Subject: tracked robot with an arm

Hello,

We are a small maker of robotics kits and sell through education and hobby dealers. Colleges keep asking them for one machine on which students can learn both driving and arm programming: a small tracked vehicle carrying a six-axis servo arm with a pincer claw. We expect to sell 1,500 a year. It is a mid-priced product, so cost matters, but dealers won't restock something that falls over on the counter.

It works indoors on floors and tables. The claw must lift 0.1 kg at 380 mm or more from the axis on which the arm turns, for a few seconds at a time, without tipping the robot on level ground. It must also reach the floor that the robot stands on, and open to at least 75 mm at the tips. With the arm folded the robot should drive at 0.15 m/s or more, climb a 10 degree ramp and cross 5 mm cables.

The chassis, without the arm, has to stand within 300 by 300 mm. The whole robot must weigh less than 2.5 kg without its battery.

Please use the standard servos that our dealers stock: 55 g, case 40.3 by 20 mm, 25-tooth spline, 6 V, 1.08 N m at stall and about half of that for minutes on end. Owners add their own controller and a 12 V pack of up to 100 by 45 by 30 mm and about 0.3 kg. The pack needs a place, and every lead should end in a plug at 2.54 mm pitch.

We are a sheet-metal shop with a few small lathes. We can pay for one plastics mould and some simple press tools, no more. We press in whatever needs pressing; owners do the rest with hand tools, and will take it apart again.

Regards

**Design reasoning**

**A long arm on a short chassis**

The email asks for 380 mm of reach from a chassis of at most 300 mm, so tipping and shoulder torque come first. I allow 0.10 kg for the upper arm, 0.16 for elbow and forearm, 0.14 for the wrist, 0.12 for the claw and 0.1 for the load. Stretched out, their centres lie about 70, 175, 275, 345 and 390 mm ahead of the shoulder. That makes 0.154 kg m, or about 1.5 N m.

One servo stalls at 1.08 N m and can't lift that. Two, facing each other, stall at 2.16 N m and may hold 1.08 for minutes. Full stretch is therefore a pose for seconds, which is what the email asks for. A balance spring would help, but it would have to work over 180 degrees of swing, and I leave it out.

The battery becomes ballast. It hangs in a strap under the deck, 25 mm behind the middle. I estimate the empty robot's centre of mass at x = 57.5 with the arm stretched ahead. With load and pack it is (2.28 × 57.5 + 0.1 × 422 − 0.3 × 25) / 2.68 = 62 mm. The front road wheels stand at 89.4, and the give of the springs costs 6 mm at most, so 21 are left. Without the pack the sum gives 73, which leaves 10. Turned sideways the arm is safer, because the tracks' middles stand 106.5 mm out.

**Tracks and springs**

Each side has four 38 mm road wheels at a pitch of 54, with sprocket and idler about 30 mm higher so that the track can climb. Raising them shortens the row that carries the robot to 162 mm, and I pay for that in stability. A pitch of 45 would make a lighter chassis, but its row of 135 mm would leave the stretched arm only 6 mm in hand.

Wheels bolted to the hull would be cheaper, but a cable under one of them would lift the others. So each wheel hangs on a 26 mm swing arm with a tension spring. Soft springs all round (0.41 N/mm) lose: the stretched arm puts about 1,410 N mm on a pitch stiffness of some 11,700 N mm/rad, which is 7 degrees unless a stop catches it first. Firm ones all round (2.6 N/mm) lose too, since a 5 mm cable under the middle wheels would push up with about 25 N more, against a sprung weight of 18.9 N. I put firm springs at the ends and soft ones in the middle. At ride height the eight wheels push with about 22.6 N, so the hull floats.

A swing arm turns on a flanged 4 × 11 × 4 bearing. A polyamide ring of 1.2 mm in the 1.6 mm gap behind it keeps the arm on its bearing, and the pivot screw clamps only the inner ring and its shim.

For the drive I take 25 mm gearmotors with encoders: 103 rpm and 0.27 N m. The 14-tooth sprocket draws 14 links of 9 mm a turn, so 103 rpm gives 216 mm/s. Its pitch radius is 20.2 mm, so each track pulls 0.27 / 0.0202 = 13 N; the ramp asks for about 2.2 N a track. The motors are 68 mm long and lie on one line between side plates 154 mm apart, with 18 mm between their caps.

The sprocket's discs stand 13 mm apart and the wheels' discs 18. The wheels therefore roll on solid lanes beside the windows that the teeth enter.

**From the deck to the claw**

The base servo could carry the arm on its own output, but the arm tilts the base with about 1.8 N m. Inside a gear cover about 15 mm deep that means well over 100 N on each small bearing. A 30 × 42 × 7 ball bearing takes it instead, and the servo only turns the turret.

The elbow servo sets the widths. It reaches 29.1 mm inward from its plate, so the upper arm's plates stand 30 mm apart. With the heads of the shoulder servos outside them, the turret comes to 60 mm.

The elbow needs about 0.84 N m with the forearm level. A servo on the elbow's axis would manage that, but its body would fill the gap through which the forearm's leads pass. I set it 54 mm back and drive the elbow by a 30 mm crank and a 58 mm link. The linkage gives 1.04 times the servo's torque folded and about 1.45 times stretched, so the worst case takes 75% of stall.

The forearm is a 22 × 1.5 tube that turns on a 6 mm brass shaft, through a bearing in the elbow head's front wall. About 0.7 N m bends the shaft there: 700 / 21.1 mm³ = 33 MPa, and even three times that, for the sharp step beside the bearing, stays below the 124 MPa or so at which soft C360 yields. Wrist pitch needs about 0.23 N m of the 0.54 that its servo holds.

In the claw one servo turns a geared jaw, and its teeth turn the other. Holding 0.54 N m, each tip presses with 0.27 / 0.0675 = 4 N. At a friction of 0.3 the two carry 2.4 N, against a load of 1 N. Parallel jaws would grip wide round things better, but need more links and pivots. These swing, and wide round things may slip out.

**Sheet, a few dies and the one mould**

All plates are 2 mm aluminium 5052-H32, which bends round a 2 mm radius. Pieces used once or twice a robot are laser-cut, and bent where needed. Wheel discs (30,000 a year), swing arms and fingers (12,000 each) and sprocket discs (6,000) justify dies. The mould goes to the track link: 142 a robot, 213,000 a year, in PA6. Its steel pins slide through every knuckle, and only a knurl under the head bites, so a track opens at any pin. Axles, hubs and couplings are turned from 6061. Servos, motors, bearings, standoffs and screws are bought. Springs and track pins need machines that the shop doesn't have, so outside makers coil and head them to our drawings.

**Leads and assembly**

Servo leads are 320 mm long. Forearm roll and wrist pitch go on through 400 mm extensions, wrist roll and claw through 600 mm ones. The arm's leads run between its plates and round the shoulder's axis, where they need little slack. All eight meet behind the turret and drop over the deck's rear edge in one wrap. At stall the servos draw 8 × 2.5 = 20 A, which the owner's 6 V supply must give.

Each side is built up first, and then the deck joins them. The shoulder horns' centre screws face each other, so each is driven through the opposite cheek's window. For the second one the right servo, not yet bolted, is drawn out 11 mm and slid 20 mm down its window. The finished arm drops on to the deck with four screws whose front and rear pitches differ, so it can't go on backward. It comes off again the same way, once its leads are unplugged and the tie that holds them to the deck is cut.

**Check against the email**

- 0.1 kg at 380 mm: met for seconds. The grip reaches about 430 mm, with the shoulder at about 70% of stall but above its holding rating.
- No tipping on level ground: met at rest by estimate, with the pack fitted: 89.4 − 62 − 6 = 21 mm are left at full reach once the springs give. A lift that starts there with both shoulder servos at stall adds about 0.52 N m about the front wheels, and the weight resists with 26.3 × 0.021 = 0.55 N m. That is too close for estimated masses: an elbow stop that ends the reach nearer 380 mm has to be worked out, and sudden starts and stops are to be tested. Without the pack only 10 mm are left at full reach, and the load must stay within 300 mm of the base axis. Backward, with the elbow opened more than 60 degrees from its fold, the upper arm may lean no more than 42 degrees past upright, which leaves 18 mm. Forward, with the elbow folded, it must stop 42 degrees above level, short of the deck. The owner's controller has to keep these limits, but it is a poor guard: students will reprogram it, and without power the arm can sink past them. Before release the turret needs a stop at 42 degrees past upright (the arm now folds back to 52, so its folded pose must move up to the stop), the deck's front edge a buffer against the folded arm, and the strap a 0.3 kg dummy when the pack is out; none is in the model yet.
- Floor: met. The shoulder is 170 mm up. With the upper arm 20 degrees above level and the forearm 70 below, the wrist is 75 mm from the floor, and the claw reaches 130 mm beyond it.
- Opening: met, 84 mm against 75.
- Speed: met, 0.216 m/s against 0.15, at the motors' stated speed.
- Ramp: the pull is there, 13 N a track for 2.2; grip, a friction of 0.18, to be tested. If bare PA6 slips, the links need rubber pads.
- 5 mm cables: the front wheels rise 6.2 mm and the others 16; to be tested. The firm end springs will lift the hull a little.
- Chassis: met, 289 by 254 mm within 300 by 300, or 296 long with the idler at the end of its slot.
- Mass: 2.28 kg by estimate, too near the limit of 2.5 to call met before the parts are weighed.
- Dealers' servos, pack, plugs: met, but the owner must add a 20 mm strap for the pack.
- One mould, simple dies, hand tools: met, except that the track pins' maker must still be asked to bear the cost of their heading tools.
- Cost: not costed; the parts must be priced for 1,500 a year before release.

The servos have no brake, so the arm sinks when the power goes off; owners must be told to fold it first.

design.py (build123d, millimetres) builds the pieces and their assembly, and ends with product, the parts list, where each made piece names the folder of its shop programs. Its other words: bodies: what moves as one, the first standing still; joins: how the copies of a body hold; joints: a tree, each at 0 in the pose drawn; stops: copies that meet at the end of a range; loops: pins that close a linkage; couples: gears, screws, belts and cables; rolls: how it runs on the floor; springs: their two ends; cables: drawn only; order: each copy with the way it comes from, and how far; show: about six seconds of the product at work; along: threaded on before the wire is fixed; yearly: how many are made in a year; spec: the ratings, loads, sizes and flows of such a product; drives: what moves each axis; tools: tool points with their payload. Part 1 of 3:

FILE: design.py
"""Sprung tank chassis with a six-axis servo arm and a pincer claw: a kit of aluminium plates."""

import math
from collections import namedtuple
from contextlib import contextmanager

from build123d import *


# x runs from the sprockets to the idlers; left is +y. An outline's corner is (x, y, radius).
T = 2  # all plates
BEND_R = 2
BEND = BEND_R + T
M3_FIT, M3_CLOSE, M3_CLEAR, M4_CLOSE, M4_CLEAR = 3.1, 3.2, 3.4, 4.2, 4.5
LEAD_IN, LARGE_LEAD_IN = 0.3, 0.5  # chamfers
PAST_THREAD = 1.5  # of a blind hole's drill
PITCH_OF = {2: 0.4, 3: 0.5, 4: 0.7}
HEADS = {3: (5.5, 3, 2.5), 4: (7, 4, 3)}  # ISO 4762: head, its height, key
RIGHT, LEFT = -1, 1

# Standard hobby servo, from the underside of its ears; its output is the z axis
SERVO_L, SERVO_W, SERVO_EARS = 40.3, 20, 53.6
SERVO_DOWN, SERVO_EAR_T, SERVO_UP, SERVO_COLLAR = 26.6, 2.5, 10, 12.4
SERVO_MID = -10.1  # middle of the case from the output
SERVO_WINDOW = (41, 20.5)
EAR_PITCH = (48.5, 10)
EAR_HOLES = [(SERVO_MID + i * EAR_PITCH[0] / 2, j * EAR_PITCH[1] / 2) for i in (-1, 1) for j in (-1, 1)]
CASE_SCREWS = [(SERVO_MID + i * 17.8, j * 7.6) for i in (-1, 1) for j in (-1, 1)]
BOOT = (15, 0, -22.5)  # where the lead leaves
SPLINE_D, SPLINE_TEETH, SPLINE_TOP = 5.9, 25, 16.8
HORN_D, HORN_HUB, HORN_PCD, HORN_FOOT, HORN_SEAT, HORN_FACE = 20, 8.8, 14, 13.5, 17.8, 19.5
HORN_SCREW = (5, 1.5, 4)  # head, its height, length: the small head clears the hub
PAN_SCREW = (5.6, 2.4, 6)  # ISO 7045
HORN_HOLES = [(HORN_PCD / 2 * i, HORN_PCD / 2 * j) for i, j in ((1, 0), (0, 1), (-1, 0), (0, -1))]

# 25 mm gearmotor
GEARBOX_D, GEARBOX_L, CAN_D, CAN_L, CAP_D, CAP_L = 25, 22, 24.4, 31, 28, 15
END_PLATE, END_BELL, CAP_TAB = 4, 2, (2, 3)  # of the gearbox, of the can, and the cap's tabs (width, length)
MOTOR_PITCH, MOTOR_BOSS, MOTOR_SHAFT, MOTOR_SHAFT_L, MOTOR_FLAT = 17, 7, 4, 12, 1.5
SOCKET, SOCKET_AT = (6, 14, 5.5), (CAP_D / 2 - 1.5, 0, -GEARBOX_L - CAN_L - CAP_L / 2)

# Flanged ball bearings: bore, outside, width, flange, flange's thickness
BEARINGS = {"F693": (3, 8, 4, 9.5, 0.9), "F623": (3, 10, 4, 11.5, 1), "MF106": (6, 10, 3, 11.2, 0.6), "F694": (4, 11, 4, 12.5, 1)}
# Seats are reamed H6 at these sizes, and grip by up to 0.02, two thirds of which the thin aluminium takes up.
# The slender MF106 bears only a push fit, and lies between its flange and a shoulder.
SEAT = {kind: size[1] - (0.01 if kind == "MF106" else 0.02) for kind, size in BEARINGS.items()}
SHIM = 0.5
JOURNAL_D, COLLAR_D = 5.99, 8  # shafts in MF106 bearings

# Hull
DECK_L, DECK_W, DECK_Z, DECK_WINDOW_X = 192, 153, 91, -76
TIE_WEB, TIE_SLOT, TIE_LEAN = 4, (2, 10), 30  # the harness' tie goes through a slot and round the rear edge, at a slant
PACK_X, STRAP_Y, STRAP_SLOT = -25, 24, (21, 3)  # a 20 mm strap holds the buyer's pack, up to 100 x 45 x 30, lengthwise under the deck
SIDE_Y = 79  # outer face of a side plate
FLANGE_L, FLANGE_W = 157, 18
DECK_SCREW_X, DECK_SCREW_Y = (-63, -33, 33, 63), 68
SPROCKET, IDLER = (-118.5, 54), (124, 55)
STATIONS, STATION_PITCH = 4, 54
PIVOT_X = [-91 + STATION_PITCH * k for k in range(STATIONS)]
ANCHOR = (32, 29)  # spring anchor from its pivot
ANCHOR_GAP = 5  # for its hook
SWING_L, SWING_ANGLE, LEVER_L = 26, -45, 19
SWING_HUB, LEVER_TIP, EYE_D = 8, 3, 2
PIVOT_SHIM, THRUST_RING = 0.6, (12, 16, 1.2)  # the ring keeps the arm on its bearing, with 0.4 of play, so that the pivot screw never clamps it
SWING_Y = SIDE_Y + PIVOT_SHIM + BEARINGS["F694"][2] - BEARINGS["F694"][4] - T  # inner face of a swing arm
STOP_ALONG = 11  # up the lever's edge, where it meets its stop screw when the wheel hangs
# The hull floats on tension springs, wound just closed: at ride height the eight wheels push with 22.6 N, and the sprung weight is 18.9 N, or 21.8 with a pack.
# Those at the ends of a side are firm, and keep the hull level under the arm: 2.6 N/mm, 4.6 N at ride height, 38 N at full bump.
# Those in the middle are soft, and ride over a bump without lifting it: 0.41 N/mm, 1.1 N and 6.5 N
SPRING_D = 6.5
SPRING_WIRE = {"Spring": 1, "Middle spring": 0.7}
SPRING_COILS = {"Spring": 23.25, "Middle spring": 30.25}  # the hooks are crossed: one goes through the lever's eye, the other round the anchor
STATION_SPRING = ("Spring", "Middle spring", "Middle spring", "Spring")
SWING_DOWN = (4, 7, 7, 4)  # to the stop screw, where the spring is still tight and a hanging wheel clears its neighbour
SWING_UP = (39.5, 39.5, 39.5, 17)  # until the axle's screw head meets the edge of the side plate
FRONT_STOP = (94.5, 33)  # that edge comes down to this corner, and stops the front wheel 1.2 short of the idler
SPRING_Y = SIDE_Y + SPRING_D / 2 + 0.2
PENNY_D, PENNY_T = 16, 1.2

# Wheels and tracks
TRACK_Y, TRACK_W, LINK_PITCH, LINKS = 106.5, 40, 9, 71
KNUCKLE_R, TREAD, PIN_D, PIN_L = 2, 2.6, 1.6, 39.5
LINK_BEND = (-60, 70)  # outward and inward
FRONT_BORE, REAR_BORE = 1.65, 1.8  # a pin slides through all knuckles
KNURL_D, KNURL_L, PIN_POINT = 1.74, 2.5, 0.5  # only the knurl under its head bites, so any pin opens the track
FRONT_KNUCKLES = [(-20, -17), (-13.2, -4.8), (4.8, 13.2), (17, 20)]
REAR_KNUCKLES = [(-16.7, -13.5), (-4.5, 4.5), (13.5, 16.7)]
WHEEL_D, WHEEL_GAP, WHEEL_PCD = 38, 18, 17
SPROCKET_GAP = 13  # narrower than a wheel, so that the wheels run on solid lanes beside the teeth's windows
WINDOW_PLAY, GUIDE_PLAY, GUIDE = 0.4, 0.3, (3.6, 2.2, 2.5)
WHEEL_IN, WHEEL_OUT = TRACK_Y - WHEEL_GAP / 2 - T, TRACK_Y + WHEEL_GAP / 2 + T
SPROCKET_IN, SPROCKET_OUT = TRACK_Y - SPROCKET_GAP / 2 - T, TRACK_Y + SPROCKET_GAP / 2 + T
WHEEL_Z = TREAD + KNUCKLE_R + WHEEL_D / 2
WHEEL_X = [x + SWING_L * math.cos(math.radians(SWING_ANGLE)) for x in PIVOT_X]
PIVOT_Z = WHEEL_Z - SWING_L * math.sin(math.radians(SWING_ANGLE))
WHEEL_TURNS = (20, 5, 85, 103, 80)
TEETH, TOOTH_TIP, TOOTH_ROOT, SPROCKET_PCD = 14, 22, 17.8, 23
PITCH_R = LINK_PITCH / 2 / math.sin(math.pi / TEETH)
COUPLING_Y, COUPLING_D, DRIVE_D, DRIVE_FLATS, GRUB_Y = 82.5, 12, 8, 6.5, 86

# Base
BRIDGE_X, BRIDGE_W, BRIDGE_H, FOOT_W = -3, 66, 18.5, 16.5
# The screws stand at the outer ends of the feet's slots, so the bridge can't slide. Rear and front pair differ in pitch, so it fits one way only,
# with the arm facing the way that the swing arms lean
BRIDGE_SCREWS = [(-32, 44), (32, 42.5)]
BRIDGE_HOLES = [(x, j * y) for x, y in BRIDGE_SCREWS for j in (-1, 1)]
BASE_X = -8
BRIDGE_TOP = DECK_Z + BRIDGE_H
SLEW_BORE, SLEW_D, SLEW_W, SLEW_LIFT = 30, 42, 7, 6  # ball bearing 6806
SLEW_OPEN, HUB_FLANGE, HUB_PCD, RING_SCREW = 38.5, 34, 22, 16
FLOOR_Z = BRIDGE_TOP + SLEW_LIFT + SLEW_W  # underside of the turret
RING_HOLES = [(i * RING_SCREW, j * RING_SCREW) for i in (-1, 1) for j in (-1, 1)]
SHELF_POST, SHELF_W = 15, 34

# Arm
TURRET_W, CHEEK_R, SHOULDER, SHOULDER_LEAN = 60, 23.5, (39, 47.5), 45
ARM_Y = TURRET_W / 2 + SERVO_EAR_T - HORN_FACE + T  # inner faces of the upper arm's plates
UPPER_L, ELBOW_SERVO, ARM_POST = 130, (76, -3.5), (101, 12)
SERVO_PARKED = (11, 20)  # a shoulder servo, not yet bolted, can be drawn out of its window and slid down it by so much
SOCKET_TIE, SOCKET_TIE_W = (73, 13.85), 10.5  # round the left plate's upper edge
CRANK_L, ROD_L, ROD_PIN = 30, 58, (-33.5, 3)
HEAD_Y = ARM_Y + T + SHIM + 3  # outer faces of the elbow head
HEAD_FRONT, TUBE_Z, ROLL_PLATE_X = 24, 16, -12
HEAD_SCREWS = [(-22.5, 7.5), (-22.5, 17)]
ROLL_PLATE_Y = HEAD_Y - T - 0.1  # it slides between the cheeks, led in by its bends
ROLL_HORN_X = ROLL_PLATE_X - T - SERVO_EAR_T + HORN_FACE
TUBE_D, TUBE_WALL, TUBE_L, TUBE_SCREW = 22, 1.5, 79, 10
PLUG_D, PLUG_L, PLUG_NOSE, PLUG_CLEAR = 18.8, 15, 4, 13
TUBE_X = HEAD_FRONT + 0.4 + PLUG_NOSE
SHAFT_D, SHAFT_IN = 6, 18  # a shaft in its plug, where one of the tube's screws passes through it
ROLL_FLANGE, ROLL_PILOT, ROLL_RIM, ROLL_CENTRE = 23, HORN_D + 0.05, 1.5, (6, 0.5)  # the rim centres the shaft on its horn
STUB_FLANGE, STUB_COLLAR, STUB_D, STUB_FLATS, STUB_THREAD = 10, 1.5, 7, 5, 12
FORK_W, FORK_H, FORK_BACK, FORK_FRONT = 54, 28, 41, 19.5
FORK_TIE_Y = 14  # the extensions of claw and wrist roll are tied inside the fork's back
WRIST_X = TUBE_X + TUBE_L + PLUG_NOSE + STUB_COLLAR + FORK_BACK
BRACKET_LEFT = FORK_W / 2 + SERVO_EAR_T - HORN_FACE
BRACKET_RIGHT = -(FORK_W / 2 - 3 - SHIM)
BRACKET_X, CLAW_Y, CLAW_Z = 16, (BRACKET_LEFT + BRACKET_RIGHT) / 2, 25

# Claw, from the face of the roll horn
PALM_Y, CLAW_POST = 21.5, 12
PALM_PILOT = HORN_HUB + 0.1  # reamed in one jig with the idle jaw's pivot: the teeth mesh at 28 within 0.15
JAW_X, JAW_Z = 25, 14
JAW_Y = PALM_Y - CLAW_POST - SERVO_EAR_T + HORN_FACE
FOOT_SCREWS = [(7, -21), (7, 21)]
JAW_TEETH, JAW_TIP, JAW_ROOT, JAW_PRESSURE, JAW_BACKLASH = 11, 16.3, 11.2, 25, 0.25
JAW_SCREWS, FINGER_RODS = [(25.5, 4), (32.2, 5)], [(40, 5), (58, 0)]
FINGERS, FINGER_GAP, FINGER_ROD, FINGER_TIP = 4, 6, 35, (67.5, -5)

# Leads
WIRE_D, WRAP_D, THIN_WRAP_D = 1.3, 10, 6.5
LEAD_L = 320  # of a servo
EXTENSION_L = {"Extension": 400, "Long extension": 600}  # from the upper arm, and from the fork

UPPER_ANGLE, HEAD_ANGLE, FORK_ROLL, WRIST_PITCH, CLAW_ROLL, JAW_ANGLE = 142, 3, 19, 0, -26, -7


def polar(radius, angle, centre=(0, 0)):
    return (centre[0] + radius * math.cos(math.radians(angle)), centre[1] + radius * math.sin(math.radians(angle)))


def heading(a, b):
    return math.degrees(math.atan2(b[1] - a[1], b[0] - a[0]))


def corner(a, b, from_a, from_b):
    """The point at these distances from a and from b, on the left of the line from a to b."""
    d = math.dist(a, b)
    return polar(from_a, heading(a, b) + math.degrees(math.acos((d * d + from_a**2 - from_b**2) / (2 * d * from_a))), a)


def outline(corners, plane=Plane.XY):
    """A face through corners (x, y) or (x, y, radius)."""
    with BuildSketch(plane) as face:
        with BuildLine():
            FilletPolyline(*[c[:2] for c in corners], radius=[c[2] if len(c) > 2 else 0 for c in corners], close=True)
        make_face()
    return face.sketch if face.sketch.faces()[0].normal_at().dot(plane.z_dir) > 0 else Sketch([-face.sketch.faces()[0]])


def both_sides(corners):
    """Corners on one side of the x axis, followed by their mirror images."""
    return [*corners, *[(c[0], -c[1], *c[2:]) for c in reversed(corners)]]


def holes(d, *centres):
    with Locations(*centres):
        Circle(d / 2, mode=Mode.SUBTRACT)


def slot(a, b, width):
    with Locations(((a[0] + b[0]) / 2, (a[1] + b[1]) / 2)):
        SlotCenterToCenter(math.dist(a, b), width, rotation=heading(a, b), mode=Mode.SUBTRACT)


def window(centre, length, width, radius=1, angle=0):
    with Locations(centre):
        RectangleRounded(length, width, radius, rotation=angle, mode=Mode.SUBTRACT)


def servo_seat(centre, angle, hole=M3_CLEAR, notch=(2.6, 4)):
    """Window and ear holes of the standard servo; the notch (width, depth) passes its ribs or its lead."""
    with Locations(Location(centre, angle)):
        window((SERVO_MID, 0), *SERVO_WINDOW, 0.6)
        window((SERVO_MID, 0), SERVO_WINDOW[0] + 2 * notch[1], notch[0])
        holes(hole, *EAR_HOLES)


def horn_seat(centre_hole, angle=0):
    """Four holes for the 25T disc horn."""
    holes(centre_hole, (0, 0))
    with Locations(Location((0, 0), angle)):
        holes(M3_CLOSE, *HORN_HOLES)


def lead_in(d, *mouths, edge=LEAD_IN):
    """Chamfers a bore; a mouth is its centre and the way out."""
    with Locations(*[Plane(centre, z_dir=way) for centre, way in mouths]):
        Cone(d / 2, d / 2 + edge, edge, align=DOWN, mode=Mode.SUBTRACT)


def double_d(d, flats):
    with BuildSketch() as section:
        Circle(d / 2)
        Rectangle(flats, d, mode=Mode.INTERSECT)
    return section.sketch


def bend(start, first, second):
    """The section of a square bend whose axis begins at start; it runs along first x second."""
    with BuildSketch(Plane(start, x_dir=first, z_dir=Vector(first).cross(Vector(second)))) as section:
        Circle(BEND)
        Circle(BEND_R, mode=Mode.SUBTRACT)
        Rectangle(BEND, BEND, align=(Align.MIN, Align.MIN), mode=Mode.INTERSECT)
    return section.sketch


def upright(y):
    """Sketch plane in x and z, for a plate that reaches from y to y - T."""
    return Plane.XZ.offset(-y)


X, Y, Z = Vector(1, 0, 0), Vector(0, 1, 0), Vector(0, 0, 1)
UP = (Align.CENTER, Align.CENTER, Align.MIN)
DOWN = (Align.CENTER, Align.CENTER, Align.MAX)


# ---------------------------------------------------------------- hull and running gear

LEVER_FACE = math.degrees(math.asin((SWING_HUB - LEVER_TIP) / LEVER_L))  # the way that the lever's front edge looks
DROOP_STOPS = [polar(STOP_ALONG, LEVER_FACE - down + 90, polar(SWING_HUB + HEADS[3][0] / 2, LEVER_FACE - down, (x, PIVOT_Z))) for x, down in zip(PIVOT_X, SWING_DOWN)]


def make_deck():
    quarters = [(i, j) for i in (-1, 1) for j in (-1, 1)]
    with BuildPart() as deck:
        with BuildSketch():
            RectangleRounded(DECK_L, DECK_W, 8)
            holes(M3_CLEAR, *[(x, j * DECK_SCREW_Y) for x in DECK_SCREW_X for j in (-1, 1)])
            holes(M3_CLEAR, *BRIDGE_HOLES)
            for x, y in ((88, 68), (62, 46), (62, 35), (56, 25), (48, 56), (14.5, 68), (4, 24)):  # for the buyer's boards
                holes(3, *[(i * x, j * y) for i, j in quarters])
            for i, j in quarters:
                slot((i * 74, j * 66), (i * 86, j * 54), 3)
            holes(6, *[(i * 8, j * 11) for i, j in quarters])
            holes(9, (-57, 0), (57, 0))
            window((TIE_WEB + (TIE_SLOT[0] - DECK_L) / 2, 0), *TIE_SLOT, 0.4)
            for j in (-1, 1):
                window((PACK_X, j * STRAP_Y), *STRAP_SLOT)
            window((DECK_WINDOW_X, 0), 13, 21)
            window((DECK_WINDOW_X, 0), 4, 30, 1.5)
        extrude(amount=T)
    return deck.part


def make_right_side_plate():
    top = DECK_Z - T
    shoulder, belly, half = 77.5, PIVOT_Z + 1, FLANGE_L / 2
    with BuildPart() as side:
        with BuildSketch(upright(-SIDE_Y + T)):
            add(outline([(-half, top - BEND), (-half, shoulder, 4), (-132.5, shoulder, 6), (-137.5, 60, 12), (-137.5, 41, 8), (-116.5, 32, 6), (-103.5, belly, 4),
                         (75.5, belly, 4), (*FRONT_STOP, 8), (119.5, 33, 10), (140.5, 41, 8), (140.5, 62, 12), (132.5, shoulder, 6), (half, shoulder, 4), (half, top - BEND)]))
            with Locations(*[(x, PIVOT_Z) for x in PIVOT_X]):
                Circle(7)
            holes(M4_CLOSE, *[(x, PIVOT_Z) for x in PIVOT_X])
            holes(M3_CLOSE, *DROOP_STOPS)
            holes(3, *[(x + ANCHOR[0], PIVOT_Z + ANCHOR[1]) for x in PIVOT_X])  # M3
            holes(M3_CLEAR, *[(PIVOT_X[-1] + ANCHOR[0], PIVOT_Z + ANCHOR[1] - 7 * k) for k in (1, 2, 3)], (69, 73), (-75.5, 71), (47, 56))
            holes(M3_CLEAR, (120.5, IDLER[1] + 12), (120.5, IDLER[1] - 11))
            slot((110.5, IDLER[1]), (131.5, IDLER[1]), M4_CLEAR)  # tensions the track
            with Locations(SPROCKET):  # face of the 25 mm gearmotor
                holes(MOTOR_BOSS + 0.3, (0, 0))
                holes(M3_CLEAR, (-MOTOR_PITCH / 2, 0), (MOTOR_PITCH / 2, 0), (-9, 12), (-9, -11))
        extrude(amount=T)
        extrude(bend((-half, -SIDE_Y + BEND, top - BEND), Z, -Y), amount=FLANGE_L)
        with BuildSketch(Plane.XY.offset(top - T)):
            add(outline([(-half, BEND - SIDE_Y), (half, BEND - SIDE_Y), (half, FLANGE_W - SIDE_Y, 3), (-half, FLANGE_W - SIDE_Y, 3)]))
            holes(M3_CLEAR, *[(x, -DECK_SCREW_Y) for x in DECK_SCREW_X])
        extrude(amount=T)
    return side.part


def make_left_side_plate():
    with BuildPart() as side:
        add(mirror(make_right_side_plate(), Plane.XZ, mode=Mode.PRIVATE))
    return side.part


def make_swing_arm():
    """From its pivot: the wheel's leg along x, and the spring's lever."""
    lever = polar(LEVER_L, 90 - SWING_ANGLE)
    with BuildPart() as arm:
        with BuildSketch():
            Circle(SWING_HUB)
            for length, angle, end in ((SWING_L, 0, 5.5), (LEVER_L, 90 - SWING_ANGLE, LEVER_TIP)):
                lean = math.degrees(math.acos((SWING_HUB - end) / length))
                tip = polar(length, angle)
                add(outline([polar(SWING_HUB, angle - lean), polar(end, angle - lean, tip), polar(end, angle + lean, tip), polar(SWING_HUB, angle + lean)]))
                with Locations(tip):
                    Circle(end)
            holes(SEAT["F694"], (0, 0))
            holes(M4_CLOSE, (SWING_L, 0))
            holes(EYE_D, lever)
        extrude(amount=T)
        lead_in(SEAT["F694"], ((0, 0, T), Z), ((0, 0, 0), -Z))
    return arm.part


SPRING_EYE = (0, LEVER_L)
# Lengths run between the middles of the hooks' wire: from the eye's wall to behind the M3 anchor.
HOOK_REACH = SPRING_Y - SWING_Y  # a hook bears on the eye's inner rim, so far from the spring's axis
HOOK_AT = {name: (EYE_D + wire - SPRING_D) / 2 + math.sqrt((SPRING_D / 2 - wire) ** 2 - HOOK_REACH**2) for name, wire in SPRING_WIRE.items()}
SPRING_L = {name: math.dist(SPRING_EYE, ANCHOR) - HOOK_AT[name] + (3 + wire) / 2 for name, wire in SPRING_WIRE.items()}
SPRING_FREE = {name: SPRING_COILS[name] * wire + 2 * (SPRING_D - wire) for name, wire in SPRING_WIRE.items()}  # body and two full hooks


def coil(name):
    with BuildPart() as spring:
        Cylinder(SPRING_D / 2, SPRING_L[name], align=UP)
        Cylinder(SPRING_D / 2 - SPRING_WIRE[name], SPRING_L[name], align=UP, mode=Mode.SUBTRACT)
    return spring.part


def make_spring():
    return coil("Spring")


def make_middle_spring():
    return coil("Middle spring")


def make_wheel_disc():
    with BuildPart() as disc:
        with BuildSketch():
            Circle(WHEEL_D / 2)
            holes(SEAT["MF106"], (0, 0))
            holes(M3_CLOSE, *[polar(WHEEL_PCD / 2, a) for a in (0, 120, 240)])
            for a in (60, 180, 300):
                SlotArc(CenterArc((0, 0), 13, a - 19, 38, mode=Mode.PRIVATE), 5, mode=Mode.SUBTRACT)
        extrude(amount=T)
        lead_in(SEAT["MF106"], ((0, 0, T), Z))
    return disc.part


AXLE_FLOAT = 0.3  # the end screw clamps on the axle, and leaves the bearings free of preload
AXLE_HUB, AXLE_STEP, HUB_PLAY = 10, 1, 0.2  # shoulders touch the inner rings only
AXLE_M4, AXLE_M3 = 9.5, 7  # depth of the threads
BEARING_OUT = BEARINGS["MF106"][2] - BEARINGS["MF106"][4] - T  # beyond a disc
JOURNAL_L = WHEEL_OUT - WHEEL_IN + 2 * BEARING_OUT + AXLE_FLOAT
AXLE_END = WHEEL_OUT + BEARING_OUT + AXLE_FLOAT
ROAD_AXLE_L, IDLER_AXLE_L = AXLE_END - SWING_Y - T, AXLE_END - SIDE_Y - PENNY_T
WHEEL_HUB_L = WHEEL_GAP - 2 * BEARINGS["MF106"][4] - AXLE_FLOAT


def axle(length):
    """From its foot; the wheel slides on to the journal."""
    with BuildPart() as shaft:
        Cylinder(JOURNAL_D / 2, length, align=UP)
        chamfer(shaft.edges().sort_by(Axis.Z)[-1], LEAD_IN)
        Cylinder(COLLAR_D / 2, length - JOURNAL_L, align=UP)
        Cylinder(AXLE_HUB / 2, length - JOURNAL_L - AXLE_STEP, align=UP)
        for d, depth, z, align in ((4, AXLE_M4, 0, UP), (3, AXLE_M3, length, DOWN)):
            with Locations((0, 0, z)):
                Cylinder(d / 2, depth, align=align, mode=Mode.SUBTRACT)
                Cylinder((d - PITCH_OF[d]) / 2, depth + PAST_THREAD, align=align, mode=Mode.SUBTRACT)
    return shaft.part


def make_wheel_hub():
    """Lies on the axle between a wheel's bearings, and keeps both in their discs."""
    with BuildPart() as hub:
        Cylinder(COLLAR_D / 2, WHEEL_HUB_L, align=UP)
        with Locations((0, 0, AXLE_STEP)):
            Cylinder(AXLE_HUB / 2, WHEEL_HUB_L - 2 * AXLE_STEP, align=UP)
        Hole((SHAFT_D + HUB_PLAY) / 2)
        lead_in(SHAFT_D + HUB_PLAY, ((0, 0, WHEEL_HUB_L), Z), ((0, 0, 0), -Z))
    return hub.part


def make_road_axle():
    return axle(ROAD_AXLE_L)


def make_idler_axle():
    return axle(IDLER_AXLE_L)


def make_sprocket_disc():
    tooth = [(TOOTH_ROOT, -2.9, 1.2), (TOOTH_TIP, -0.85, 0.6), (TOOTH_TIP, 0.85, 0.6), (TOOTH_ROOT, 2.9, 1.2)]
    with BuildPart() as disc:
        with BuildSketch():
            add(outline([(*polar(math.hypot(x, y), heading((0, 0), (x, y)) + k * 360 / TEETH), r) for k in range(TEETH) for x, y, r in tooth]))
            add(double_d(DRIVE_D + 0.15, DRIVE_FLATS + 0.15), mode=Mode.SUBTRACT)
            holes(M3_CLOSE, *[polar(SPROCKET_PCD / 2, a) for a in (0, 120, 240)])
            for a in (60, 180, 300):
                add(outline([(*polar(9.5, a - 18), 1.2), (*polar(16, a - 27), 1), (*polar(15.6, a), 10), (*polar(16, a + 27), 1), (*polar(9.5, a + 18), 1.2)]), mode=Mode.SUBTRACT)
        extrude(amount=T)
    return disc.part


COUPLING_BODY, COUPLING_L = SPROCKET_IN - COUPLING_Y, SPROCKET_OUT - 0.3 - COUPLING_Y
COUPLING_BORE, COUPLING_M4 = 9, 9


def make_sprocket_coupling():
    """Sits on the 4 mm D shaft; two flats drive both discs."""
    with BuildPart() as coupling:
        Cylinder(DRIVE_D / 2, COUPLING_L, align=UP)
        chamfer(coupling.edges().sort_by(Axis.Z)[-1], LEAD_IN)
        Box(DRIVE_FLATS, DRIVE_D, COUPLING_L, align=UP, mode=Mode.INTERSECT)
        Cylinder(COUPLING_D / 2, COUPLING_BODY, align=UP)
        chamfer(coupling.edges().sort_by(Axis.Z)[0], LEAD_IN)
        Cylinder(MOTOR_SHAFT / 2, COUPLING_BORE, align=UP, mode=Mode.SUBTRACT)
        Cone(MOTOR_SHAFT / 2 + LEAD_IN, MOTOR_SHAFT / 2, LEAD_IN, align=UP, mode=Mode.SUBTRACT)
        with Locations((0, 0, COUPLING_L)):
            Cylinder(2, COUPLING_M4, align=DOWN, mode=Mode.SUBTRACT)
            Cylinder((4 - PITCH_OF[4]) / 2, COUPLING_M4 + PAST_THREAD, align=DOWN, mode=Mode.SUBTRACT)
        with Locations(Plane((0, 0, GRUB_Y - COUPLING_Y), z_dir=X)):
            Cylinder(1.5, COUPLING_D / 2, align=UP, mode=Mode.SUBTRACT)  # M3
    return coupling.part


def make_sprocket_hub():
    """Lies between the discs, so that the end screw clamps through solid metal."""
    with BuildPart() as hub:
        Cylinder(COUPLING_D / 2, SPROCKET_GAP, align=UP)
        Hole((DRIVE_D + HUB_PLAY) / 2)
        lead_in(DRIVE_D + HUB_PLAY, ((0, 0, SPROCKET_GAP), Z), ((0, 0, 0), -Z), edge=LARGE_LEAD_IN)
    return hub.part


def make_track_link():
    """From its rear pin, with the tread up."""
    back, front, face, tooth_y = KNUCKLE_R + 0.3, LINK_PITCH - KNUCKLE_R - 0.3, TREAD - 1, (SPROCKET_GAP + T) / 2
    knuckles = [(LINK_PITCH, FRONT_KNUCKLES, FRONT_BORE), (0, REAR_KNUCKLES, REAR_BORE)]
    with BuildPart() as link:
        with Locations((LINK_PITCH / 2, 0)):
            Box(front - back, TRACK_W, KNUCKLE_R, align=DOWN)
        with Locations((back + 0.5, 0)):
            Box(1, TRACK_W, face, align=UP)
        with BuildSketch():  # cleat and its ribs
            with Locations((front - 0.5, 0)):
                Rectangle(1, TRACK_W)
            for s in (-1, 1):
                for y, lean in ((1.5, 1), (5.4, -1), (12, 1), (16.5, -1), (19.5, 0)):
                    add(outline([(back, s * (y - 0.5)), (front, s * (y + lean - 0.5)), (front, s * (y + lean + 0.5)), (back, s * (y + 0.5))]))
        extrude(amount=TREAD)
        for (x, spans, _), wall in zip(knuckles, (front, back)):
            for a, b in spans:
                with BuildSketch(upright(b)):
                    add(outline([(x, -KNUCKLE_R), (wall, -KNUCKLE_R), (wall, face), (x, face)]))
                extrude(amount=b - a)
        with Locations((LINK_PITCH / 2, -tooth_y), (LINK_PITCH / 2, tooth_y)):
            Box(LINK_PITCH, T + 2 * WINDOW_PLAY, 2 * TREAD, mode=Mode.SUBTRACT)  # windows for the sprocket's teeth
        for x, spans, bore in knuckles:
            for a, b in spans:
                with Locations(Plane((x, a, 0), z_dir=Y)):
                    Cylinder(KNUCKLE_R, b - a, align=UP)
                    Cylinder(bore / 2, b - a, align=UP, mode=Mode.SUBTRACT)
        lead_in(FRONT_BORE, *[((LINK_PITCH, s * TRACK_W / 2, 0), s * Y) for s in (-1, 1)])
        with BuildSketch(Plane.XY.offset(-KNUCKLE_R)):  # guide horns, which pass outside the discs of a wheel
            with GridLocations(0, WHEEL_GAP + 2 * (T + GUIDE_PLAY) + GUIDE[1], 1, 2):
                with Locations((LINK_PITCH / 2, 0)):
                    Rectangle(*GUIDE[:2])
        extrude(amount=-GUIDE[2], taper=12)
    return link.part


PIN_HEAD = (2.6, 0.6)


def make_track_pin():
    with BuildPart() as pin:
        Cylinder(PIN_D / 2, PIN_L, align=DOWN)
        chamfer(pin.edges().sort_by(Axis.Z)[0], PIN_POINT)
        Cylinder(KNURL_D / 2, KNURL_L, align=DOWN)
        Cylinder(PIN_HEAD[0] / 2, PIN_HEAD[1], align=UP)
    return pin.part


# ---------------------------------------------------------------- base and turret

HUB_HOLES = [polar(HUB_PCD / 2, 45 + 90 * k) for k in range(4)]
HUB_D, HUB_BORE, M3_SINK, SPACER_BORE = SLEW_BORE - 0.01, 7, 6.8, SLEW_BORE + 0.2
HUB_L = SLEW_LIFT + SLEW_W + T - 0.1  # its screws clamp the bearing, and then draw the bridge solid against it


def make_bridge():
    """From the middle of its feet."""
    half, end, toe, nose, gap, slot_end = BRIDGE_W / 2, 39, 18, 17, (-25, 3), 24
    top = BRIDGE_H - BEND
    with BuildPart() as bridge:
        with BuildSketch(upright(half)):
            add(outline([(-end, BEND), (end, BEND), (end, 7, 2), (22, top), (-end + 1, top), (-end, 9, 5)]))
            with Locations((-toe - T / 2, BEND), (toe + T / 2, BEND)):
                Circle(T / 2, mode=Mode.SUBTRACT)  # reliefs
            holes(M3_CLEAR, (24.5, 9))
        extrude(amount=T)
        for a, b in ((-end + 1, gap[0]), (gap[1], nose)):
            extrude(bend((a, half - BEND, top), Y, Z), amount=b - a)
        for i, (x, y) in zip((-1, 1), BRIDGE_SCREWS):
            a, b = sorted((i * (toe + T), i * end))
            extrude(bend((a, half + BEND_R, BEND), -Y, -Z), amount=b - a)
            with BuildSketch():
                add(outline([(a, half + BEND_R), (b, half + BEND_R), (b, half + FOOT_W - 1, 4), (a, half + FOOT_W - 1, 4)]))
                slot((i * slot_end, y), (x - BRIDGE_X, y), M3_CLEAR)
            extrude(amount=T)
        mirror(about=Plane.XZ)
        with BuildSketch(Plane.XY.offset(BRIDGE_H - T)):
            add(outline(both_sides([(nose, half - BEND), (-end + 1, half - BEND)])))
            with Locations((BASE_X - BRIDGE_X, 0)):
                horn_seat(7)
                holes(M3_CLEAR, *HUB_HOLES)
        extrude(amount=T)
    return bridge.part


def make_base_hub():
    """Passes down through the 6806 bearing and carries the base servo's horn."""
    with BuildPart() as hub:
        Cylinder(HUB_D / 2, HUB_L, align=DOWN)
        chamfer(hub.edges().sort_by(Axis.Z)[0], LARGE_LEAD_IN)
        Cylinder(HUB_FLANGE / 2, T, align=DOWN)
        Hole(HUB_BORE / 2)
        with Locations(*HORN_HOLES):
            Hole(M3_CLEAR / 2)
        with Locations(*HUB_HOLES):
            CounterSinkHole(M3_CLEAR / 2, M3_SINK / 2, counter_sink_angle=90)
    return hub.part


def make_base_spacer():
    """Lies between the bridge and the bearing's inner ring."""
    with BuildPart() as spacer:
        Cylinder(HUB_FLANGE / 2, SLEW_LIFT, align=UP)
        Hole(SPACER_BORE / 2)
        chamfer(spacer.edges().group_by(Axis.Z)[-1].sort_by(SortBy.RADIUS)[0], LEAD_IN)
    return spacer.part


def make_bearing_ring():
    with BuildPart() as ring:
        with BuildSketch():
            Circle(SLEW_D / 2 + 2)
            with Locations(*RING_HOLES):
                Circle(4)
            holes(SLEW_OPEN, (0, 0))
            holes(M3_CLOSE, *RING_HOLES)
        extrude(amount=T)
    return ring.part


def make_turret():
    """From the base axis, on the underside of its floor."""
    half, back, front, gap = TURRET_W / 2, -28, 29, (-10, 13)
    with BuildPart() as turret:
        with BuildSketch(upright(half)):
            add(outline([(back, BEND), (gap[0], BEND), (gap[0], BEND + 1.5, 1), (gap[1], BEND + 1.5, 1), (gap[1], BEND), (front + 2, BEND), (46, 23, 6), polar(CHEEK_R, -55, SHOULDER),
                         polar(CHEEK_R, SHOULDER_LEAN + 90, SHOULDER), (2.5, 44.5, 2), (1, 38.5, 2), (-15, 21, 3), (-22, 21, 2), (-31, 12, 2), (-31, BEND + 2, 2)]))
            with Locations(SHOULDER):
                Circle(CHEEK_R)
            servo_seat(SHOULDER, SHOULDER_LEAN)
            holes(M3_CLEAR, *[polar(18.3, a, SHOULDER) for a in (-50, -20)])
            holes(2.5, *[polar(18.3, a, SHOULDER) for a in (107, 135)], (6, 44), (-22.5, 15.5))
            slot((-7.5, 20.5), (-0.5, 28), M3_CLEAR)
        extrude(amount=T)
        for a, b in ((back, gap[0]), (gap[1], front)):
            extrude(bend((a, half - BEND, BEND), -Z, Y), amount=b - a)
        mirror(about=Plane.XZ)
        with BuildSketch():
            add(outline(both_sides([(37, 20, 2), (front + 3, 20, 1), (front + 3, half - BEND), (back, half - BEND)])))
            holes(SLEW_OPEN, (0, 0))
            holes(M3_CLOSE, *RING_HOLES)
        extrude(amount=T)
    return turret.part


def make_servo_shelf():
    """Holds the base servo head down."""
    half, back, front = SHELF_W / 2, 23, 40
    with BuildPart() as shelf:
        with BuildSketch(upright(half)):
            add(outline([(back, BEND), (front, BEND), (front, 9.5, 2), (back, 9.5, 2)]))
        extrude(amount=T)
        extrude(bend((back, half - BEND, BEND), -Z, Y), amount=front - back)
        mirror(about=Plane.XZ)
        with BuildSketch():
            add(outline(both_sides([(front, half - BEND), (back, half - BEND), (back, half - BEND + 1), (back - 2, half - BEND + 1), (back - 2, 21, 4), (-21, 21, 4)])))
            servo_seat((0, 0), 180)
            holes(M3_CLEAR, *RING_HOLES)
        extrude(amount=T)
    return shelf.part


# ---------------------------------------------------------------- upper arm, elbow and forearm

ARM_HORN_TURN = 20


def arm_plate(seats_servo):
    """From the shoulder, with the elbow on x."""
    elbow = (UPPER_L, 0)
    with BuildPart() as plate:
        with BuildSketch():
            add(outline([polar(13, -84), (26, -9.5, 60), (76, -20, 120), (119, -17.5, 10), polar(11, -45, elbow), polar(11, 90, elbow), (110, 11.5, 1), (108.5, 15, 2),
                         (98, 18.5, 10), (50, 19.5, 100), (22, 22.5, 25), polar(13, 115)]))
            Circle(13)
            with Locations(elbow):
                Circle(11)
            horn_seat(HORN_HUB + 0.2, ARM_HORN_TURN)
            holes(M3_CLOSE, elbow, ARM_POST, (28, 17.5))
            holes(5.5, (31, 0.5))
            holes(7.5, (49.5, -2))
            window((46.5, 12), 25, 7, 0.6, -5)
            slot((113, -14.5), (117.5, -13.7), 3.2)
            if seats_servo:
                servo_seat(ELBOW_SERVO, 180)
                window((SOCKET_TIE[0], SOCKET_TIE[1] - SOCKET_TIE_W / 2 - 2), 4, 4.2, 0.6)  # passes a tie
            else:
                window((ELBOW_SERVO[0] - SERVO_MID, ELBOW_SERVO[1]), *SERVO_WINDOW, 0.6)
        extrude(amount=T)
    return plate.part


def make_left_arm_plate():
    return arm_plate(seats_servo=True)


def make_right_arm_plate():
    return arm_plate(seats_servo=False)


def make_crank():
    with BuildPart() as crank:
        with BuildSketch():
            Circle(HORN_D / 2 + 0.5)
            add(outline(both_sides([(CRANK_L, 5), (0, 6)])))
            with Locations((CRANK_L, 0)):
                Circle(6)
            horn_seat(HORN_HUB + 0.2)
            holes(SEAT["F693"], (CRANK_L, 0))
        extrude(amount=T)
        lead_in(SEAT["F693"], ((CRANK_L, 0, 0), -Z))
    return crank.part


def make_elbow_link():
    """From the crank's pin; it is bowed to clear the elbow."""
    with BuildPart() as link:
        with BuildSketch():
            add(outline([(0, -3), (12, -2, 10), (29, 5, 20), (45, 4, 8), (ROD_L, -3), (ROD_L, 3.5), (46, 10, 12), (28, 11, 25), (11, 4, 10), (0, 3)]))
            with Locations((0, 0), (ROD_L, 0)):
                Circle(6)
            holes(M3_CLOSE, (0, 0))
            holes(SEAT["F693"], (ROD_L, 0))
        extrude(amount=T)
        lead_in(SEAT["F693"], ((ROD_L, 0, T), Z))
    return link.part


def make_elbow_head():
    """From the elbow's axis, with the forearm along x."""
    root, low, high = HEAD_FRONT - BEND, TUBE_Z - 11, TUBE_Z + 11.5
    with BuildPart() as head:
        for y in (HEAD_Y, T - HEAD_Y):
            with BuildSketch(upright(y)):
                add(outline([(root, high), (13, high, 6), (6.5, 33.5, 5), (-19.5, 33.5, 2), (-22.5, 28, 1), (-32, 28, 3), (-32, 9, 4), (-26, 2, 3), (-19, -1, 3), (-15, -7, 3),
                             polar(10, -135), polar(10, -38), (16.5, low, 2), (root, low)]))
                Circle(10)
                if y > 0:  # lug for the link
                    with Locations(ROD_PIN):
                        Circle(4.5)
                    add(outline([polar(4.5, 180, ROD_PIN), polar(4.5, -90, ROD_PIN), (-18, -2.5), (-24, 12), (-32, 12)]))
                    holes(M3_CLOSE, ROD_PIN)
                holes(SEAT["F623"], (0, 0))
                holes(8.5, (13.5, 16.5))
                holes(6.5, (3, 12))
                holes(5.5, (-7, 9.5))
                holes(M3_CLEAR, *HEAD_SCREWS, (-15, 9.5), (-15, 0), (-28, 24))
                slot((-28.3, 12), (-28.3, 17.5), 3)
                window((-8, 22), 16, 7, 0.8)
            extrude(amount=T)
        extrude(bend((root, HEAD_Y - BEND, low), X, Y), amount=high - low)
        extrude(bend((root, BEND - HEAD_Y, low), -Y, X), amount=high - low)
        with BuildSketch(Plane.YZ.offset(HEAD_FRONT - T)):
            with Locations((0, (low + high) / 2)):
                Rectangle(2 * (HEAD_Y - BEND), high - low)
            holes(SEAT["MF106"], (0, TUBE_Z))
        extrude(amount=T)
        lead_in(SEAT["F623"], (HEAD_Y * Y, Y), (-HEAD_Y * Y, -Y))
        lead_in(SEAT["MF106"], ((HEAD_FRONT - T, 0, TUBE_Z), -X))
    return head.part


def make_roll_plate():
    """Carries the forearm's servo between the cheeks of the elbow head, in the head's coordinates."""
    half, root, low, high = ROLL_PLATE_Y, ROLL_PLATE_X - BEND, 5.5, 21
    with BuildPart() as plate:
        with BuildSketch(upright(half)):
            add(outline([(root, low), (root, high), (root - 10.5, high, 3), (root - 10.5, low - 2, 2), (root - 4, low - 2, 2)]))
            holes(M3_CLEAR, *HEAD_SCREWS)
        extrude(amount=T)
        extrude(bend((root, half - BEND, low), X, Y), amount=high - low)
        mirror(about=Plane.XZ)
        with BuildSketch(Plane.YZ.offset(ROLL_PLATE_X - T)):
            edge = half - BEND
            add(outline([(edge, 1, 1), (edge, 60, 1), (edge - 3.5, 63.5, 1), (3.5 - edge, 63.5, 1), (-edge, 60, 1), (-edge, 1, 1), (3 - edge, -2, 1), (edge - 3, -2, 1)]))
            servo_seat((0, TUBE_Z), -90, hole=3)  # M3, four turns of thread: each strips at 1,900 N and carries 15 N
            for y in (-9, 9):
                slot((y, 55.5), (y, 59), 3)
        extrude(amount=T)
    return plate.part


ROLL_SHOULDER = HEAD_FRONT - T - BEARINGS["MF106"][4] - ROLL_HORN_X
ROLL_SHAFT_L = TUBE_X - PLUG_NOSE + SHAFT_IN - ROLL_HORN_X
ROLL_CROSS = TUBE_X + TUBE_SCREW - ROLL_HORN_X


def make_roll_shaft():
    """From the face of the horn, through the bearing in the head's front wall."""
    with BuildPart() as shaft:
        Cylinder(JOURNAL_D / 2, ROLL_SHAFT_L, align=UP)
        chamfer(shaft.edges().sort_by(Axis.Z)[-1], LEAD_IN)
        Cylinder(COLLAR_D / 2, ROLL_SHOULDER, align=UP)
        Cylinder(ROLL_FLANGE / 2, T, align=UP)
        Cylinder(ROLL_FLANGE / 2, ROLL_RIM, align=DOWN)
        Cylinder(ROLL_PILOT / 2, ROLL_RIM, align=DOWN, mode=Mode.SUBTRACT)
        lead_in(ROLL_PILOT, ((0, 0, -ROLL_RIM), -Z))
        Cylinder(ROLL_CENTRE[0] / 2, ROLL_CENTRE[1], align=UP, mode=Mode.SUBTRACT)  # clears the horn's screw
        with Locations(*HORN_HOLES):
            Cylinder(M3_CLEAR / 2, T, align=UP, mode=Mode.SUBTRACT)
        with Locations(Plane((0, 0, ROLL_CROSS), z_dir=X)):
            Cylinder(1.5, COLLAR_D, mode=Mode.SUBTRACT)  # M3
    return shaft.part


def make_tube():
    with BuildPart() as tube:
        Cylinder(TUBE_D / 2, TUBE_L, align=UP)
        Hole(TUBE_D / 2 - TUBE_WALL)
        with Locations(*[Plane((0, 0, z), z_dir=X) for z in (TUBE_SCREW, TUBE_L - TUBE_SCREW)]):
            Cylinder(M3_CLEAR / 2, TUBE_D, mode=Mode.SUBTRACT)
    return tube.part


def make_tube_plug():
    """From the tube's end, with its nose toward -z."""
    with BuildPart() as plug:
        Cylinder(PLUG_D / 2, PLUG_L, align=UP)
        chamfer(plug.edges().filter_by(GeomType.CIRCLE), LARGE_LEAD_IN)
        Cylinder(COLLAR_D / 2, PLUG_NOSE, align=DOWN)
        Hole(SHAFT_D / 2)
        chamfer(plug.edges().filter_by(GeomType.CIRCLE).group_by(SortBy.RADIUS)[0].sort_by(Axis.Z)[0], LEAD_IN)
        with Locations(Plane((0, 0, TUBE_SCREW), z_dir=X)):
            Cylinder(1.5, PLUG_D, mode=Mode.SUBTRACT)  # M3
            with Locations((0, 0, PLUG_D / 2)):
                Cylinder(M3_CLOSE / 2, PLUG_CLEAR, align=DOWN, mode=Mode.SUBTRACT)  # passes the screw that goes through the shaft
    return plug.part


STUB_SPIGOT = T - 0.4
STUB_CROSS, CROSS_WAY = -(STUB_COLLAR + PLUG_NOSE + TUBE_SCREW), Vector(polar(1, -FORK_ROLL))

def make_fork_stub():
    """From the back of the fork: two flats key it, and an M4 nut draws it tight."""
    with BuildPart() as stub:
        Cylinder(JOURNAL_D / 2, STUB_COLLAR + SHAFT_IN, align=DOWN)
        chamfer(stub.edges().sort_by(Axis.Z)[0], LEAD_IN)
        Cylinder(STUB_FLANGE / 2, STUB_COLLAR, align=DOWN)
        extrude(double_d(STUB_D, STUB_FLATS), amount=STUB_SPIGOT)
        Cylinder(2, STUB_SPIGOT + STUB_THREAD, align=UP)
        chamfer(stub.edges().sort_by(Axis.Z)[-1], LARGE_LEAD_IN)
        with Locations(Plane((0, 0, STUB_CROSS), z_dir=CROSS_WAY)):
            Cylinder(1.5, COLLAR_D, mode=Mode.SUBTRACT)  # M3
    return stub.part


# ---------------------------------------------------------------- wrist and claw


def make_fork():
    """From the pitch axis; the left leg carries the pitch servo and the right one its bearing."""
    half, high, root = FORK_W / 2, FORK_H / 2, BEND - FORK_BACK
    leg = both_sides([(FORK_FRONT, high, 6), (root, high)])
    with BuildPart() as fork:
        with BuildSketch(upright(half)):
            add(outline(leg))
            with Locations((SERVO_MID, 0)):
                RectangleRounded(*SERVO_WINDOW, 0.6, mode=Mode.SUBTRACT)
                RectangleRounded(SERVO_WINDOW[0] + 6.7, 2.6, 0.5, mode=Mode.SUBTRACT)
        extrude(amount=T)
        with BuildSketch(upright(T - half)):
            add(outline(leg))
            holes(SEAT["F623"], (0, 0))
            add(outline(both_sides([(-9.5, 9.2, 0.6), (-32, 9.2, 9)])), mode=Mode.SUBTRACT)
            slot((14, -6), (14, 6), 3.6)
        extrude(amount=T)
        extrude(bend((root, half - BEND, -high), Y, -X), amount=FORK_H)
        extrude(bend((root, BEND - half, -high), -X, -Y), amount=FORK_H)
        with BuildSketch(Plane.YZ.offset(-FORK_BACK)):
            Rectangle(FORK_W - 2 * BEND, FORK_H)
            add(double_d(STUB_D + 0.15, STUB_FLATS + 0.15), mode=Mode.SUBTRACT)
            holes(M3_CLOSE, *[(FORK_TIE_Y + j * (SOCKET_TIE_W + TIE_T) / 2, 0) for j in (-1, 1)])
        extrude(amount=T)
        with Locations(*[Plane((x, half, z), z_dir=Y) for x, z in EAR_HOLES]):
            Cylinder(1.5, T, align=DOWN, mode=Mode.SUBTRACT)  # M3, since the fork's corner leaves no room for a spanner
        lead_in(SEAT["F623"], (-half * Y, -Y))
    return fork.part


def make_wrist_bracket():
    """From the pitch axis; it wraps round the roll servo."""
    root, high, edge = BRACKET_X - BEND, 10.5, (BRACKET_LEFT - BRACKET_RIGHT) / 2 - BEND
    with BuildPart() as bracket:
        for y in (BRACKET_LEFT, BRACKET_RIGHT + T):
            with BuildSketch(upright(y)):
                add(outline(both_sides([(root, high), (-high, high, 7)])))
                if y > 0:
                    horn_seat(6.5, 45)
                else:
                    holes(M3_CLOSE, (0, 0))
                    with Locations(Location((0, 0), 45)):
                        holes(HORN_SCREW[0] + 0.2, *HORN_HOLES)  # pass the horn's screws on their driver
            extrude(amount=T)
        extrude(bend((root, CLAW_Y + edge, -high), X, Y), amount=2 * high)
        extrude(bend((root, CLAW_Y - edge, -high), -Y, X), amount=2 * high)
        with BuildSketch(Plane.YZ.offset(BRACKET_X - T)):
            with Locations((CLAW_Y, 0)):
                add(outline([(edge, -14, 2), (edge, CLAW_Z + 19.5, 4), (-edge, CLAW_Z + 19.5, 4), (-edge, -14, 2)]))
            with Locations(Location((CLAW_Y, CLAW_Z), 90)):
                window((SERVO_MID, 0), *SERVO_WINDOW, 0.6)
                window((BOOT[0] - 3.5, 0), 8, 4.8)  # passes the lead's boot
                holes(M3_CLOSE, *EAR_HOLES)
        extrude(amount=T)
    return bracket.part


def make_claw_foot():
    """Screwed to the roll horn, with two tabs under the palm."""
    root, notch, high = PALM_Y - BEND, 13, 25.5
    with BuildPart() as foot:
        with BuildSketch(upright(PALM_Y)):
            add(outline([(BEND, notch), (12.5, notch, 2), (12.5, high, 2), (BEND, high)]))
            holes(M3_CLEAR, FOOT_SCREWS[1])
        extrude(amount=T)
        extrude(bend((BEND, root, notch), Y, -X), amount=high - notch)
        mirror(about=Plane.XY)
        with BuildSketch(Plane.YZ):
            add(outline(both_sides([(root - 3, notch, 1), (root, notch), (root, high), (10, high, 5), (4, 14.5, 5), (0, 14.5)])))
            Circle(14.5)
            horn_seat(M3_CLEAR)
        extrude(amount=T)
    return foot.part


CLAW_EARS = [(JAW_X + y, -JAW_Z - x) for x, y in EAR_HOLES]


def make_palm():
    with BuildPart() as palm:
        with BuildSketch():
            add(outline([(0, -25.5, 1), (10, -25.5, 3), (14.5, -32, 3), (34.5, -32, 3), (34.5, -25, 3), (42.5, -8, 4), (42.5, 8, 4), (33.5, 28, 3), (14.5, 29, 3), (10, 25.5, 3), (0, 25.5, 1),
                         (0, 13, 1), (10, 13, 1.5), (10, -13, 1.5), (0, -13, 1)]))
            holes(PALM_PILOT, (JAW_X, -JAW_Z))
            holes(M3_FIT, (JAW_X, JAW_Z))
            holes(M3_CLOSE, (39, -4.5), (39, 4.5), (13.5, -23.5))
            holes(M3_CLEAR, *CLAW_EARS, *FOOT_SCREWS)
        extrude(amount=T)
        lead_in(PALM_PILOT, ((JAW_X, -JAW_Z, 0), -Z))
    return palm.part


def jaw_sector(first):
    """Six involute teeth of module 2.5, the first at that angle."""
    base = JAW_Z * math.cos(math.radians(JAW_PRESSURE))

    def involute(r):
        return math.degrees(math.sqrt((r / base) ** 2 - 1) - math.acos(base / r))

    half = 90 / JAW_TEETH - math.degrees(JAW_BACKLASH / 2 / JAW_Z) + involute(JAW_Z)
    flank = [(r, half - involute(r)) for r in (base, JAW_Z, JAW_TIP)]
    with BuildSketch() as tooth:
        with BuildLine():
            for s in (-1, 1):
                ThreePointArc(*[polar(r, s * a) for r, a in flank])
            Polyline(polar(base, -half), polar(JAW_ROOT - 1, -half), polar(JAW_ROOT - 1, half), polar(base, half))
            Line(polar(JAW_TIP, -flank[2][1]), polar(JAW_TIP, flank[2][1]))
        make_face()
        fillet(tooth.vertices().group_by(Axis.X)[-1], 0.6)
    with BuildSketch() as sector:
        Circle(JAW_ROOT)
        with PolarLocations(0, 6, first, 6 * 360 / JAW_TEETH):
            add(tooth.sketch)
    return sector.sketch


def jaw(driven):
    """From its pivot, with the finger along x and the other jaw toward -y."""
    with BuildPart() as plate:
        with BuildSketch():
            add(jaw_sector(-241 if driven else -241 + 180 / JAW_TEETH))
            add(outline([(0, 0), polar(JAW_ROOT, -42), (22, -1.5, 10), (33.5, 0.5, 2), (36.2, 5, 2), (35.2, 9.5, 2), (16, 13.8, 8), polar(JAW_ROOT, 70)]))
            holes(9, (17.5, 6.3))
            holes(M3_CLOSE, *JAW_SCREWS)
            if driven:
                horn_seat(6.5, 45)
            else:
                holes(SEAT["F693"], (0, 0))
        extrude(amount=T)
        if not driven:
            lead_in(SEAT["F693"], ((0, 0, 0), -Z))
    return plate.part


def make_drive_jaw():
    return jaw(driven=True)


def make_idle_jaw():
    return jaw(driven=False)


def make_finger():
    """In its jaw's coordinates."""
    def serration(x, y, count, pitch=4.6):
        return [c for k in range(count) for c in ((x + k * pitch, y - 1.1, 1.2), (x + (k + 0.5) * pitch, y + 0.9, 1))]

    with BuildPart() as finger:
        with BuildSketch():
            add(outline([(21.8, 7.5, 2), (21.8, 0, 1), *serration(24, -1.2, 4, 4.3), (41, -0.8, 1), *serration(44, -4, 2), (53.2, -5.2, 1.2), (55.5, -4, 1), (57.8, -5.8, 1.2), (60.6, -4.2, 1),
                         (63, -5.8, 1), (65, -4.4, 0.8), (FINGER_TIP[0] + 0.8, FINGER_TIP[1] - 0.8, 0.6), (65, 0.5, 6), (56, 5.5, 20), (43, 10, 20), (33, 10, 20)]))
            holes(M3_CLOSE, *JAW_SCREWS, *FINGER_RODS, (50.5, 1.4))
        extrude(amount=T)
    return finger.part


# ---------------------------------------------------------------- bought parts


def make_servo_case():
    with BuildPart() as case:
        with Locations((SERVO_MID, 0, -SERVO_DOWN)):
            Box(SERVO_L, SERVO_W, SERVO_DOWN + SERVO_UP, align=UP)
        fillet(case.edges().filter_by(Axis.Z), 1)
        chamfer(case.edges().group_by(Axis.Z)[0], 0.8)
        with BuildSketch(Plane.XZ):  # the gear cover slopes at its long end
            add(outline([(-31, SERVO_UP - 3.5), (-31, SERVO_UP + 1), (-24, SERVO_UP + 1), (-24, SERVO_UP), (-26, SERVO_UP - 2.5)]))
        extrude(amount=SERVO_W, both=True, mode=Mode.SUBTRACT)
        for z in (-3, 4 - SERVO_DOWN):  # seams of gear cover, body and floor
            with BuildSketch(Plane.XY.offset(z)):
                with Locations((SERVO_MID, 0)):
                    Rectangle(SERVO_L + 1, SERVO_W + 1)
                    RectangleRounded(SERVO_L - 0.5, SERVO_W - 0.5, 0.8, mode=Mode.SUBTRACT)
            extrude(amount=0.3, mode=Mode.SUBTRACT)
        with BuildSketch():
            with Locations((SERVO_MID, 0)):
                RectangleRounded(SERVO_EARS, SERVO_W - 1.5, 1)
            holes(4.2, *EAR_HOLES)
            for x, y in EAR_HOLES:
                window((x + math.copysign(2, x), y), 4, 2.2, 0.2)
        extrude(amount=SERVO_EAR_T)
        with Locations((SERVO_MID, 0, SERVO_EAR_T)):
            Box(SERVO_L + 7, 1.5, 1.5, align=UP)  # ribs on the ears
        with Locations((0, 0, SERVO_UP)):
            Cylinder(9.5, 0.8, align=UP)
            Cylinder(6.5, SERVO_COLLAR - SERVO_UP, align=UP)
        with Locations((0, 0, SERVO_COLLAR)):
            Hole(SPLINE_D / 2 + 0.05, 6)
        with BuildSketch(Plane.XZ):  # the lead's boot has a collar, and tapers
            with Locations((BOOT[0], BOOT[2])):
                add(outline(both_sides([(0, 1.1), (-3, 1.5), (-3, 2), (-5.5, 2)])))
        extrude(amount=2.2, both=True)
        with Locations(*[(x, y, -SERVO_DOWN) for x, y in CASE_SCREWS]):
            Cylinder(2, 1.2, align=UP, mode=Mode.SUBTRACT)
            Cylinder(1, 5.2, align=UP, mode=Mode.SUBTRACT)
        with Locations((SERVO_MID, 0, -SERVO_DOWN)):
            Cone(1.1, 0.7, 0.4, align=UP, mode=Mode.SUBTRACT)  # the floor's gate lies in a dimple
    return case.part


def make_servo_case_screw():
    with BuildPart() as screw:
        Cylinder(1.8, 1.4, align=UP)
        fillet(screw.edges().sort_by(Axis.Z)[-1], 0.6)
        Cylinder(1, 4, align=DOWN)
        with Locations((0, 0, 1.4)):
            Box(2, 0.5, 0.9, align=DOWN, mode=Mode.SUBTRACT)
            Box(0.5, 2, 0.9, align=DOWN, mode=Mode.SUBTRACT)
    return screw.part


def spline(z):
    """The 25-tooth servo spline."""
    return outline([polar(SPLINE_D / 2 - 0.3 * (k % 2), k * 180 / SPLINE_TEETH) for k in range(2 * SPLINE_TEETH)], Plane.XY.offset(z))


def make_servo_output():
    with BuildPart() as output:
        with Locations((0, 0, SERVO_COLLAR - 6)):
            Cylinder(SPLINE_D / 2, 6.5, align=UP)
        extrude(spline(SERVO_COLLAR), amount=SPLINE_TOP - SERVO_COLLAR)
        with Locations((0, 0, SPLINE_TOP)):
            Hole(1.5, 6)
    return output.part


def make_horn():
    with BuildPart() as horn:
        with Locations((0, 0, HORN_FACE)):
            Cylinder(HORN_D / 2, T, align=DOWN)
            Cylinder(HORN_HUB / 2, HORN_FACE - HORN_FOOT, align=DOWN)
            CounterBoreHole(1.6, 3, HORN_FACE - HORN_SEAT)
            with Locations(*HORN_HOLES):
                Hole(1.5)
        extrude(spline(HORN_FOOT), amount=SPLINE_TOP - HORN_FOOT, mode=Mode.SUBTRACT)
    return horn.part


def make_gearmotor():
    with BuildPart() as motor:
        Cylinder(GEARBOX_D / 2, GEARBOX_L - 1, align=DOWN)
        chamfer(motor.edges().filter_by(GeomType.CIRCLE), 0.4)
        Cylinder(CAN_D / 2 - 0.7, GEARBOX_L, align=DOWN)
        with Locations((0, 0, -GEARBOX_L)):
            Cylinder(CAN_D / 2, CAN_L, align=DOWN)
        for d, depth in ((GEARBOX_D, END_PLATE), (GEARBOX_D, GEARBOX_L - 1 - END_PLATE), (CAN_D, GEARBOX_L + CAN_L - END_BELL)):  # seams
            with BuildSketch(Plane.XY.offset(-depth)):
                Circle(d / 2 + 1)
                Circle(d / 2 - 0.25, mode=Mode.SUBTRACT)
            extrude(amount=0.15, both=True, mode=Mode.SUBTRACT)
        with Locations((0, 0, -GEARBOX_L - 2)):
            with PolarLocations(CAN_D / 2, 4, 45):
                Box(1, 1.5, 1.2, mode=Mode.SUBTRACT)  # the can is staked to its front plate
        Cylinder(MOTOR_BOSS / 2, 2.5, align=UP)
        with Locations((0, 0, 2.5)):
            Hole(MOTOR_SHAFT / 2 + 0.02, 8)
        with GridLocations(MOTOR_PITCH, 0, 2, 1):
            Cylinder(1.5, 5.5, align=DOWN, mode=Mode.SUBTRACT)
    return motor.part


def make_gearmotor_shaft():
    with BuildPart() as shaft:
        with Locations((0, 0, MOTOR_SHAFT_L)):
            Cylinder(MOTOR_SHAFT / 2 - 0.005, MOTOR_SHAFT_L + 5.5, align=DOWN)
            chamfer(shaft.edges().sort_by(Axis.Z)[-1], 0.3)
        with Locations((MOTOR_FLAT, 0, MOTOR_SHAFT_L)):
            Box(1, MOTOR_SHAFT, 8, align=(Align.MIN, Align.CENTER, Align.MAX), mode=Mode.SUBTRACT)
    return shaft.part


def make_encoder_cap():
    with BuildPart() as cap:
        with Locations((0, 0, -GEARBOX_L - CAN_L)):
            Cylinder(CAP_D / 2, CAP_L, align=DOWN)
        fillet(cap.edges().sort_by(Axis.Z)[0], 1)
        chamfer(cap.edges().sort_by(Axis.Z)[-1], 0.7)
        with Locations((0, 0, -GEARBOX_L - CAN_L)):
            with PolarLocations(CAN_D / 2, 4, 45):
                Box(1, *CAP_TAB, align=(Align.MIN, Align.CENTER, Align.MIN))
        with Locations(SOCKET_AT):
            Box(*SOCKET, mode=Mode.SUBTRACT)
    return cap.part


def make_motor_socket():
    """Six ways at 2 mm pitch."""
    with BuildPart() as socket:
        with Locations(SOCKET_AT):
            Box(*SOCKET)
    return socket.part


PLUG_LONG, SHROUD_DEPTH, SHROUD_L, SHROUD_T = 14.5, 12, 19.5, 4.2
TIE_W, TIE_T, TIE_HEAD = 2.5, 1, (3.6, 5, 4.7)


def plug_section(ways, play=0):
    """Keyed by two chamfers; 2.54 pitch."""
    half, high = ways * 2.54 / 2 + 0.1 + play, 1.3 + play
    return outline([(-half, -high), (half, -high), (half, high - 0.7), (half - 0.7, high), (0.7 - half, high), (-half, high - 0.7)])
